**Background**

Jobbing shops tap M16 holes on drilling machines, mills and lathe tailstocks. Changing from drill to tap costs them time with keys and spanners. They need a quick-change tapping chuck with a Morse taper 3 shank that holds one size of tap. Their machines reverse, and the quill is free to follow the thread. The operator watches the depth.

**Goals**

- With the spindle stopped, the tap goes in and comes out by hand, without tools. Opening takes no more than 45 N, even if the chuck has run dry.
- It drives M16 × 2 taps in mild steel at up to 250 rpm, with 70 N·m in both directions to allow for a blunt tap.
- It takes 400 N of starting thrust, and holds an oily tap against a 150 N pull while backing out.
- Any tap within the shank tolerance runs true within 0.10 mm, measured 25 mm in front of the chuck.

**Constraints**

- Spindle: Morse 3 socket with tang slot, for a DIN 228 form B shank. Gauge diameter 23.825 mm, taper 0.0502 per mm, tang 7.9 mm thick, 94 mm from gauge line to tang end. The chuck is ejected with a standard drift.
- Tap: ISO 529 M16, shank 12.5 mm h9, square 10 mm h11 and 13 mm long.
- No more than 65 mm may stand out beyond the spindle's gauge line, because small drilling machines have little height to spare.
- No more than 36 mm across, to pass between clamps.
- Nothing may stand more than 0.5 mm out of the round head, where it could catch a sleeve or glove.
- It works among chips and cutting oil, and gets a drop of oil each week.
- Volume: 3,000 a year. Factory cost: 25 euros at most.

---

**What the tap asks of the chuck**

The tap needs four things: a torque path in both directions, a seat for thrust, a hold against being pulled out, and a centre. I keep them apart, so that whatever the operator moves by hand never has to carry torque. I work to 80 N·m, 500 N of thrust and 200 N of pull, a little above the brief.

An overload clutch is tempting for blunt taps. In a 36 mm head a friction face has a mean radius of about 13 mm. At a friction of 0.1, one face needs 80 000 / (0.1 × 13) = 62 kN to carry the torque, and six faces still need 10 kN. That spring and its plates fit neither the length nor 25 euros. The quill follows the thread, so I leave out axial float as well. The chuck is rigid, and the operator has to stop in time in a blind hole.

**Getting the length down**

The tap's square does the driving. If its socket sits in the head, in front of the taper, the chuck grows. The socket, its undercut and the end of its pilot take 16 mm, and the long guide that keeps the tap true takes 8 mm more, which would bring the projection to 79 mm against the 65 allowed. So I sink the socket into the taper itself. It starts 8 mm behind the front of the taper, 49 mm behind the nose, and runs 11 mm deep. The projection is then 55 mm.

This deep, the tap's thread ends only about 0.5 mm in front of the sleeve that grips it, and wear or a long thread would use that up. So the sleeve's mouth has a recess for the thread, 17 mm across and 3 mm deep. About 32 mm of the tap stand out of the chuck.

Sinking the socket also shortens the torque path, because the head carries none of it. The hollow shank is weakest at the 14 mm undercut behind the square, where the taper is 22.9 mm across: 80 000 × 11.45 / 23 200 = 39 MPa. The taper drives by friction, but a dirty socket may slip, so I size the tang for the full torque. Its flats are 16.7 mm wide and 7.9 mm apart: 80 000 / (0.249 × 16.7 × 7.9²) = about 310 MPa in shear. The steel at 30 HRC yields at about 430.

The socket is 10.1 mm across flats. Its 10.4 mm pilot cuts away the middle of each flat, so each loaded half-flat bears over about 2.5 mm at a lever of 2.5 mm. That gives 80 000 / (4 × 11 × 2.5 × 2.5) = 290 MPa on average, and more at the tap's edges. The socket therefore needs a hard skin.

Thrust goes from the shoulder of the tap's square to the mouth of the socket. The mouth's lead-in is 12.2 mm across, which leaves a ring 0.13 mm wide under the smallest shank, some 3.9 mm² without the square's corners. At 500 N that is about 130 MPa.

**Holding the tap without a key**

A set screw needs a key, and it pushes the tap to one side. A collet with a nut needs spanners. Balls wedged between a cone and the shank need neither, and they tighten when the tap pulls. The cone narrows toward the nose, so a tap that tries to leave drags the balls into the narrow end. A sliding sleeve carries the balls, a spring pushes it outward, and pressing its flange toward the head opens the grip.

The cone's angle settles most of the rest. A ball between a 9° cone and a straight shank locks once friction exceeds tan 4.5° = 0.08, and oiled steel gives about 0.1. At 15° it would need 0.13 and slip. At 6° it would lock more surely, but each of six balls would press with 200 / 6 / tan 3° = 636 N instead of 424 N, and the sleeve would need half as much stroke again. I take 9°.

With no tap in, the cone still keeps the 4.5 mm balls at least 0.25 mm inside the shank's surface. They grip a full-size shank after 0.25 / tan 9° = 1.6 mm of sleeve travel, and that distance is the reserve for wear. The full stroke of 5 mm lets them retreat 0.54 mm clear of the shank.

At 424 N I estimate more than 5 GPa where a ball touches the cone, above the 4.2 GPa usual for bearing races. A separate ring of bearing steel would stand it better. It could be let into the head within 36 mm, but it adds another hardened and ground piece to a 25 euro chuck. I harden the body itself, but the marks after a hard pull stay an open fault. Larger balls in a wider cone have to bring the pressure down before release, with the ring as well if the body still marks.

**A sleeve that does not jam under one thumb**

The sleeve runs in 20.8 mm lands in front of and behind the cone, with 0.04 mm of clearance. The spring is 16.5 mm outside, of 1.3 mm wire with 4 active coils, so its rate is 81 500 × 1.3⁴ / (8 × 15.2³ × 4) = 2.1 N/mm. From 22.5 mm free it sits at 17 mm and is pressed to 12 mm, which gives 11 N and 22 N. Its 13.9 mm inside lets the shank through.

A thumb on the rim pushes 15.5 mm off the axis and tilts the sleeve, which bears over 28.5 mm when pressed. The force is 22 / (1 − 2μ × 15.5 / 28.5): 26 N greased at μ = 0.15, and 39 N dry at 0.4.

One 4 × 8 mm hardened dowel, pressed through the band into a slot in the sleeve, keeps the sleeve in and stops it turning. It stands at most 0.3 mm out of the band, where a screw head would catch. The slot goes right through the sleeve's wall, so the pin can be driven into the empty tap bore to open the chuck for service.

**Making 3,000 a year**

The body is one piece of 42CrMo4, turned from bar. Forging would save chips, but its dies do not pay at this number. The knurl is rolled, the tang milled and the square rotary-broached. Broaching asks for a pilot slightly over the flats, and for an undercut wider than the square's 13.5 mm corners, so that the chips fall free. The corners also cut through the 11.5 mm guide in front of the socket, so the broach works over 25 mm and has to be slim that far back. Induction hardening gives about 56 HRC from the cone to the end of the taper. The tang and nose stay tough, and the pin hole lies in front of the hard zone. The body is blackened, then the taper, band, lands, cone and guide are ground. The cone and the rear land have run-outs for the wheel, and the band stands proud of the knurl.

The sleeve is turned from the same steel, milled, drilled, hardened to 48 HRC and ground. The spring is coiled with closed ends. Balls and pin are bought in stock sizes.

**Closing it up**

The sleeve stands on its flange. The balls go into their seats with grease and lie on small lips, 0.1 mm below the tube's surface, so they pass the front land. The spring stands in the sleeve's counterbore. The body is lowered over everything and pressed down, and the pin goes in last.

**Check against the brief**

- Change by hand, 45 N at most: met by calculation when greased, 26 N. Dry is to be tested: it takes 39 N at a friction of 0.4, but reaches 45 N at 0.47. Dry steel can rub harder than that, so a softer spring has to be worked out. Freeing balls that a hard pull has wedged is to be tested too.
- 70 N·m both ways: met by calculation at 80 N·m. The tang is the most stressed section, at 310 of about 430 MPa. 250 rpm adds nothing that governs: it pulls each ball outward with 0.002 N.
- 400 N thrust: met by calculation for a sharp shoulder, about 130 MPa at 500 N, where the steel yields at about 750 even at 30 HRC. A chamfered shoulder would seat in the lead-in instead, which is to be tested.
- 150 N pull on an oily tap: to be tested. The margin between a friction of 0.08 and 0.1 is thin, and I expect marks in the cone until the balls are larger.
- Runout 0.10 mm: to be tested for the smallest shanks. The balls centre the tap 47.5 mm behind the measuring point, and a 12.52 mm guide holds its end 31.4 mm further in. A full-size shank gives 0.02 × 47.5 / 31.4 = 0.03 mm. The smallest h9 shank has 0.063 mm of play and gives 0.063 × 47.5 / 31.4 = 0.095 mm, but the last 0.005 mm has to cover the grinding errors of guide, cone and taper, so these errors must be summed and the guide narrowed if they take more. The runout of the smallest shank must still be measured. A guide that ended in front of the taper would hold the tap only 23.4 mm behind the balls and give 0.13 mm. Meeting 0.10 mm there would take a 12.506 mm guide, which leaves a full-size tap 0.006 mm of clearance, too little for a hand fit among chips.
- Spindle and tap fits: met. Taper, tang and length follow the standard, so a standard drift ejects the chuck. The sleeve's 12.53 mm bore, the 12.52 mm guide and the 10.1 mm socket clear the largest tap, 12.5 mm with a 10 mm square.
- Projection 65 mm: met, 55 mm with the sleeve out.
- 36 mm across: met, 32.6 mm swept by the pin.
- Nothing more than 0.5 mm proud: met, 0.3 mm at the pin's edge.
- Chips and oil: to be tested. Nothing is sealed. The close-fitting sleeve keeps most chips out, but the tap's flutes run out inside its bore and can lead some in. The black finish resists rust only while oiled, and the test has to show whether a drop a week is enough.
- 25 euros: not costed. The grinding and the deep broaching above all have to be priced at 3,000 a year before release. The one-piece body, the one steel for both turned parts, the stock balls and pin, and the missing clutch all serve it.

design.py (build123d, millimetres) builds the pieces and their assembly, and ends with product, the parts list, where each made piece names the folder of its shop programs. Its other words: bodies: what moves as one, the first standing still; joins: how the copies of a body hold; joints: a tree, each at 0 in the pose drawn; stops: copies that meet at the end of a range; followers: pushed along until they touch; springs: their two ends; order: each copy with the way it comes from, and how far; show: about six seconds of the product at work; part_of: the larger machine; yearly: how many are made in a year; spec: the ratings, loads, sizes and flows of such a product; aside: pushed off its place meanwhile.

FILE: design.py
"""Quick-change tapping chuck: Morse taper 3 shank, ball grip and square drive for M16 taps."""
from math import cos, pi, radians, sin, sqrt, tan

from build123d import *


CHAMFER, DRILL_POINT = 0.5, 118

# Tap: ISO 529 M16, with its ISO 237 square
TAP_D, TAP_SQUARE = 12.5, 10
TAP_THRUST, TAP_PULL = 500, 200  # rated, in N

# Head; the body's heights count from its nose
BAND_D, BAND_L, NOSE_CHAMFER = 32, 18, 1.5
KNURL_D, HEAD_L = 31, 37.5
NECK_D, NECK_L, NECK_R = 22.5, 3.5, 1.5

# Rolled diamond knurl; KNURL_VEE is a groove's angle in a section along the axis
KNURL_PITCH, KNURL_HELIX, KNURL_DEPTH, KNURL_VEE = 1.6, 30, 0.4, 120
KNURL_TEETH = int(pi * KNURL_D * cos(radians(KNURL_HELIX)) / KNURL_PITCH)
KNURL_LEAD = pi * KNURL_D / tan(radians(KNURL_HELIX))
KNURL_Z0, KNURL_Z1 = BAND_L + 1.2, HEAD_L + 1

# Shank: Morse taper 3 with tang, DIN 228 form B
GAUGE_D, TAPER, GAUGE_L, SHANK_L = 23.825, 0.0502, 94, 99
TANG_D, TANG_T, TANG_L, TANG_R, TANG_CHAMFER = 18.5, 7.9, 20, 7, 2
TAPER_L, NECK_RAMP, TANG_RAMP = 78, 1, 1.5
TAPER_Z0 = HEAD_L + NECK_L
TAPER_Z1 = TAPER_Z0 + TAPER_L
BODY_L = TAPER_Z0 + SHANK_L
CENTRE_D, CENTRE_ANGLE = 5.3, 60  # centre hole, DIN 332 A 2.5
CENTRE_PILOT, CENTRE_L = 2.5, 5

# Bore of the body: two lands with the cone between them
BORE_D = 20.8  # the balls pass it when they lie on their lips
BORE_L, CONE_ANGLE, CONE_Z1 = 29, 9, 19  # the wedge locks from a friction of 0.08
RELIEF_W, RELIEF_DEPTH = 2, 0.4  # run-outs for the grinding wheel
RELIEF_L = RELIEF_W + 2 * RELIEF_DEPTH
POCKET_D, FLOOR_Z, FLOOR_R = 17.2, 35, 0.5  # seat of the spring, behind a 45 degree lead-in
POCKET_Z = BORE_L + RELIEF_L + (BORE_D - POCKET_D) / 2

# Drive socket: a ground guide for the tap's shank, then the square between two undercuts
GUIDE_D, GUIDE_Z1, LEAD_D = TAP_D + 0.02, 46.5, 13.5  # ends deep in the taper, to keep the tap true
SQUARE, SQUARE_Z0, SQUARE_L, SQUARE_R = TAP_SQUARE + 0.1, 49, 11, 1
MOUTH_D, PILOT_D = 12.2, 10.4  # lead-in and pilot for the broach
UNDERCUT_D, UNDERCUT_L = 14, 4  # wider than the square's corners, so that the broach's chips fall free
SQUARE_Z1 = SQUARE_Z0 + SQUARE_L
UNDERCUTS = [(GUIDE_Z1, SQUARE_Z0), (SQUARE_Z1, SQUARE_Z1 + UNDERCUT_L)]
PILOT_L = SQUARE_Z1 + UNDERCUT_L + 1

# Sleeve; its heights count from the flange's face
FLANGE_D, FLANGE_T, FLANGE_CHAMFER, ROOT_R = 31, 4, 0.3, 0.4
STROKE = 5
NOSE_Z = FLANGE_T + STROKE
TUBE_D = BORE_D - 0.04  # runs greased
SLEEVE_L, SLEEVE_BORE = 35, TAP_D + 0.03  # slip fit on the tap's h9 shank
SPRING_Z = 27  # floor of the counterbore that holds the spring
RECESS_D, RECESS_L = 17, 3  # clears the end of the tap's M16 thread

# Balls: in the empty chuck the cone keeps them at least BITE inside the tap's diameter
BALLS, BALL_D, BALL_Z, BITE = 6, 4.5, 13.5, 0.25
SEAT_D, LIP_D, LIP_R = 4.6, 4, 7  # the lip keeps a ball from falling in
BALL_R = (TAP_D + BALL_D) / 2 - BITE
CONE_SLOPE = tan(radians(CONE_ANGLE))
CONE_Z0 = BALL_Z - (BALL_R + BALL_D / 2 / cos(radians(CONE_ANGLE)) - BORE_D / 2) / CONE_SLOPE
GRIP_AT = BITE / CONE_SLOPE  # travel to spare when the balls wedge on a tap
BALL_DROP = BALL_R - LIP_R - sqrt(BALL_D**2 - LIP_D**2) / 2

# Stop pin, ISO 8734; the sleeve's slot goes right through, so the pin can be driven into the bore to open the chuck
PIN_D, PIN_Z, PIN_ANGLE, PIN_PROUD, PIN_R = 4, 8.5, -42, 0.2, 0.3
PIN_L, PIN_LEAD, PIN_LEAD_ANGLE = 8, 0.6, 15
PIN_OVER, PIN_HOLE = 0.01, PIN_D - 0.01  # an m6 pin, 0.02 tight in its hole
SLOT_W, SLOT_TRAVEL = 4.2, STROKE + 0.1  # the front land covers the slot in the empty chuck
SLOT_Z1 = NOSE_Z + PIN_Z + (PIN_D - SLOT_W) / 2
SLOT_Z0 = SLOT_Z1 - SLOT_TRAVEL
BALL_ANGLES = [360 * (k + 0.5) / BALLS for k in range(BALLS)]  # from the slot

# Spring
SPRING_D, SPRING_WIRE, SPRING_COILS, SPRING_FREE = 16.5, 1.3, 4, 22.5
SPRING_L = NOSE_Z + FLOOR_Z - SPRING_Z


def taper_r(z):
    """Radius of the Morse taper at height z."""
    return (GAUGE_D - TAPER * (z - BODY_L + GAUGE_L)) / 2


def cone_r(z):
    """Radius of the gripping cone at height z."""
    return BORE_D / 2 + (z - CONE_Z0) * CONE_SLOPE


def relief(r, z):
    """Section of a run-out for the grinding wheel that starts at radius r and height z."""
    return [(r, z), (r + RELIEF_DEPTH, z + RELIEF_DEPTH), (r + RELIEF_DEPTH, z + RELIEF_DEPTH + RELIEF_W), (r, z + RELIEF_L)]


def point_l(d, angle=DRILL_POINT):
    """Length of a drill's point."""
    return d / 2 / tan(radians(angle / 2))


def radial(angle, r=0, z=0):
    """Plane at radius r and height z that faces outward, with its x along the axis."""
    out = Vector(cos(radians(angle)), sin(radians(angle)))
    return Plane(out * r + Vector(0, 0, z), x_dir=(0, 0, 1), z_dir=out)


def make_body():
    with BuildPart() as body:
        # Band, grip, neck, taper and tang
        with BuildSketch(Plane.XZ) as outline:
            Polygon((0, 0), (BAND_D / 2 - NOSE_CHAMFER, 0), (BAND_D / 2, NOSE_CHAMFER), (BAND_D / 2, BAND_L),
                    (KNURL_D / 2, BAND_L + CHAMFER), (KNURL_D / 2, HEAD_L - CHAMFER),
                    (KNURL_D / 2 - CHAMFER, HEAD_L), (NECK_D / 2, HEAD_L), (NECK_D / 2, TAPER_Z0 - NECK_RAMP),
                    (taper_r(TAPER_Z0), TAPER_Z0), (taper_r(TAPER_Z1), TAPER_Z1),
                    (TANG_D / 2, TAPER_Z1 + TANG_RAMP), (TANG_D / 2, BODY_L - TANG_CHAMFER),
                    (TANG_D / 2 - TANG_CHAMFER, BODY_L), (0, BODY_L), align=None)
            fillet(outline.vertices().sort_by_distance((NECK_D / 2, HEAD_L))[0], NECK_R)
        revolve()
        # Flats of the tang
        with BuildSketch(Plane.YZ):
            with Locations((0, BODY_L)), GridLocations(TANG_T + TANG_D, 0, 2, 1):
                RectangleRounded(TANG_D, 2 * TANG_L, TANG_R)
        extrude(amount=TANG_D, both=True, mode=Mode.SUBTRACT)
        # Centre hole
        with Locations((0, 0, BODY_L)):
            CounterSinkHole(CENTRE_PILOT / 2, CENTRE_D / 2, CENTRE_L, CENTRE_ANGLE)
        # Front land, cone, rear land, spring pocket, guide and pilot
        with BuildSketch(Plane.XZ) as bore:
            Polygon((0, 0), (BORE_D / 2 + CHAMFER, 0), (BORE_D / 2, CHAMFER), (BORE_D / 2, CONE_Z0),
                    *relief(cone_r(CONE_Z1), CONE_Z1), (BORE_D / 2, CONE_Z1 + RELIEF_L),
                    *relief(BORE_D / 2, BORE_L)[:-1], (POCKET_D / 2, POCKET_Z), (POCKET_D / 2, FLOOR_Z),
                    (GUIDE_D / 2, FLOOR_Z), (GUIDE_D / 2, SQUARE_Z0), (PILOT_D / 2, SQUARE_Z0),
                    (PILOT_D / 2, PILOT_L), (0, PILOT_L + point_l(PILOT_D)), align=None)
            fillet(bore.vertices().sort_by_distance((POCKET_D / 2, FLOOR_Z))[0], FLOOR_R)
            chamfer(bore.vertices().sort_by_distance((GUIDE_D / 2, FLOOR_Z))[0], (LEAD_D - GUIDE_D) / 2)
            # Lead-in of the square, and the undercuts
            Polygon((0, SQUARE_Z0), (MOUTH_D / 2, SQUARE_Z0), (0, SQUARE_Z0 + point_l(MOUTH_D)), align=None)
            for z0, z1 in UNDERCUTS:
                with Locations((0, z0)):
                    RectangleRounded(UNDERCUT_D / 2, z1 - z0, FLOOR_R, align=Align.MIN)
        revolve(mode=Mode.SUBTRACT)
        # Square socket; its corners run through the guide
        with BuildSketch(Plane.XY.offset(FLOOR_Z)):
            RectangleRounded(SQUARE, SQUARE, SQUARE_R)
        extrude(amount=SQUARE_Z1 - FLOOR_Z, mode=Mode.SUBTRACT)
        # Pin hole
        with BuildSketch(radial(PIN_ANGLE, 0, PIN_Z)):
            Circle(PIN_HOLE / 2)
        extrude(amount=BAND_D, mode=Mode.SUBTRACT)
        # Knurl: a groove of each hand, patterned round the grip
        over = 0.05
        half = (KNURL_DEPTH + over) * tan(radians(KNURL_VEE / 2))
        for hand in (1, -1):
            with BuildSketch(Plane.XZ), Locations((KNURL_D / 2, KNURL_Z0)):
                Polygon((-KNURL_DEPTH, 0), (over, -half), (over, half), align=None)
            with BuildLine():
                Helix(KNURL_LEAD, KNURL_Z1 - KNURL_Z0, KNURL_D / 2, (0, 0, KNURL_Z0), lefthand=hand < 0)
            groove = sweep(is_frenet=True, mode=Mode.PRIVATE)
            with PolarLocations(0, KNURL_TEETH, -hand * 90 / KNURL_TEETH):
                add(groove, mode=Mode.SUBTRACT)
    return body.part


def make_sleeve():
    with BuildPart() as sleeve:
        # Flange and tube
        with BuildSketch(Plane.XZ) as outline:
            Polygon((RECESS_D / 2, 0), (FLANGE_D / 2, 0), (FLANGE_D / 2, FLANGE_T), (TUBE_D / 2, FLANGE_T),
                    (TUBE_D / 2, SLEEVE_L), (POCKET_D / 2, SLEEVE_L), (POCKET_D / 2, SPRING_Z),
                    (SLEEVE_BORE / 2, SPRING_Z), (SLEEVE_BORE / 2, RECESS_L), (RECESS_D / 2, RECESS_L), align=None)
            chamfer(outline.vertices().group_by(Axis.X)[-1], FLANGE_CHAMFER)
            chamfer(outline.vertices().group_by(Axis.Y)[-1], CHAMFER)
            chamfer(outline.vertices().sort_by_distance((0, 0))[:2], CHAMFER)  # mouths of the bore and the recess
            fillet(outline.vertices().sort_by_distance((TUBE_D / 2, FLANGE_T))[0], ROOT_R)
            fillet(outline.vertices().sort_by_distance((POCKET_D / 2, SPRING_Z))[0], FLOOR_R)
        revolve()
        # Ball seats
        for angle in BALL_ANGLES:
            with Locations(radial(angle, LIP_R + point_l(SEAT_D - LIP_D), NOSE_Z + BALL_Z)):
                CounterSinkHole(LIP_D / 2, SEAT_D / 2, LIP_R, DRILL_POINT)
        # Slot for the stop pin
        with BuildSketch(radial(0, 0, (SLOT_Z0 + SLOT_Z1) / 2)):
            SlotCenterToCenter(SLOT_TRAVEL, SLOT_W)
        extrude(amount=TUBE_D, mode=Mode.SUBTRACT)
    return sleeve.part


def make_spring():
    with BuildPart() as spring:
        with BuildSketch():
            Circle(SPRING_D / 2)
            Circle(SPRING_D / 2 - SPRING_WIRE, mode=Mode.SUBTRACT)
        extrude(amount=SPRING_L)
    return spring.part


def make_ball():
    with BuildPart() as ball:
        Sphere(BALL_D / 2)
    return ball.part


def make_stop_pin():
    r = (PIN_D + PIN_OVER) / 2
    with BuildPart() as pin:
        with BuildSketch(Plane.XZ) as outline:
            Polygon((0, 0), (r - PIN_LEAD * tan(radians(PIN_LEAD_ANGLE)), 0), (r, PIN_LEAD), (r, PIN_L), (0, PIN_L), align=None)
            fillet(outline.vertices().sort_by_distance((r, PIN_L))[0], PIN_R)
        revolve()
    return pin.part


if __name__ == "__main__":
    ball = make_ball()
    assembly = Compound(children=[
        Location((0, 0, NOSE_Z)) * make_body(),  # Body-1
        Location((0, 0, 0), (0, 0, PIN_ANGLE)) * make_sleeve(),  # Sleeve-1
        Location((0, 0, SPRING_Z)) * make_spring(),  # Spring-1
        *[Location(radial(PIN_ANGLE + angle, BALL_R, NOSE_Z + BALL_Z)) * ball for angle in BALL_ANGLES],  # Ball
        Location(radial(PIN_ANGLE, BAND_D / 2 + PIN_PROUD - PIN_L, NOSE_Z + PIN_Z)) * make_stop_pin(),  # Stop pin-1
    ])

seats = {k: radial(PIN_ANGLE + angle, BALL_R, NOSE_Z + BALL_Z) for k, angle in enumerate(BALL_ANGLES, 1)}
wedge = [cone_r(BALL_Z + GRIP_AT), 0, NOSE_Z + BALL_Z + GRIP_AT]
product = {
    "name": "Morse taper 3 quick-change tapping chuck, M16",
    "yearly": 3000,
    "part_of": "drilling machine",
    "pieces": {
        # Only the ground faces are bright; tang, neck, knurl, nose and flange faces stay black
        "Body": {"folder": "body", "material": "alloy steel 42CrMo4", "finish": "ground steel"},
        "Sleeve": {"folder": "sleeve", "material": "alloy steel 42CrMo4", "finish": "ground steel"},
        "Spring": {"folder": "spring", "material": "spring steel", "finish": "steel"},
        "Ball": {"bought": f"BALL {BALL_D}"},
        "Stop pin": {"bought": f"hardened dowel pin {PIN_D} m6 x {PIN_L}, steel, ISO 8734",
                     "material": "hardened steel, 60 HRC", "finish": "ground steel", "grams": 0.8},
    },
    "bodies": {"body": ["Body-1", "Stop pin-1", "Spring-1"], "sleeve": ["Sleeve-1"],
               **{f"ball {k}": [f"Ball-{k}"] for k in seats}},
    "joins": [["Stop pin-1", "Body-1", "press"]],
    "joints": [
        {"name": "release", "type": "slide", "on": "body", "moves": "sleeve",
         "at": [0, 0, NOSE_Z], "axis": [0, 0, 1], "range": [0, STROKE]},
        *[{"name": f"grip {k}", "type": "slide", "on": "sleeve", "moves": f"ball {k}",
           "at": seat.origin, "axis": seat.z_dir, "range": [-BALL_DROP, STROKE * CONE_SLOPE]}
          for k, seat in seats.items()],
    ],
    "stops": [{"joint": "release", "at": 0, "between": ["Sleeve-1", "Stop pin-1"]},
              {"joint": "release", "at": STROKE, "between": ["Sleeve-1", "Body-1"]}],
    # Only a tap's shank pushes the balls out to the cone; without one they lie loose
    "followers": [{"joint": f"grip {k}", "between": [f"Ball-{k}", "Body-1"], "toward": 1} for k in seats],
    "springs": [{"copy": "Spring-1", "from": ["sleeve", [0, 0, SPRING_Z]], "to": ["body", [0, 0, NOSE_Z + FLOOR_Z]]}],
    "order": [
        {"put": ["Sleeve-1"]},
        *[{"put": [f"Ball-{k}"], "from": seat.z_dir, "travel": 15} for k, seat in seats.items()],
        {"put": ["Spring-1"], "from": [0, 0, 1], "travel": 20},
        # Down on their lips, the balls pass the front land
        {"put": ["Body-1"], "from": [0, 0, 1], "travel": 45,
         "aside": {f"Ball-{k}": seat.z_dir * -BALL_DROP for k, seat in seats.items()}},
        {"put": ["Stop pin-1"], "from": radial(PIN_ANGLE).z_dir, "travel": 15},
    ],
    "show": [{"move": {"release": to}, "seconds": 1.5} for to in (STROKE, GRIP_AT, STROKE, 0)],
    "spec": {
        "size": [BAND_D, BAND_D, NOSE_Z + BODY_L],
        "grams": 445,
        "mates": [["Body-1", "MT3 shank", [0, 0, NOSE_Z + BODY_L - GAUGE_L], [0, 0, -1]],
                  ["Sleeve-1", f"ISO 529 tap shank {TAP_D}"], ["Body-1", f"ISO 237 square {TAP_SQUARE}"]],
        "work": [{"drive": "release", "by": "hand", "out": "grip 1", "travel": 0.8}],
        # The tap's thrust on the socket, its pull and one wedged ball on the cone, and a hand on the flange
        "loads": [{"on": "Body-1", "newtons": TAP_THRUST, "way": [0, 0, 1], "at": [TAP_D / 2, 0, NOSE_Z + SQUARE_Z0]},
                  {"on": "Body-1", "newtons": TAP_PULL, "way": [0, 0, -1], "at": wedge},
                  {"on": "Body-1", "newtons": round(TAP_PULL / BALLS / tan(radians(CONE_ANGLE / 2))), "way": [1, 0, 0], "at": wedge},
                  {"joint": "release", "newtons": 200}],
    },
}
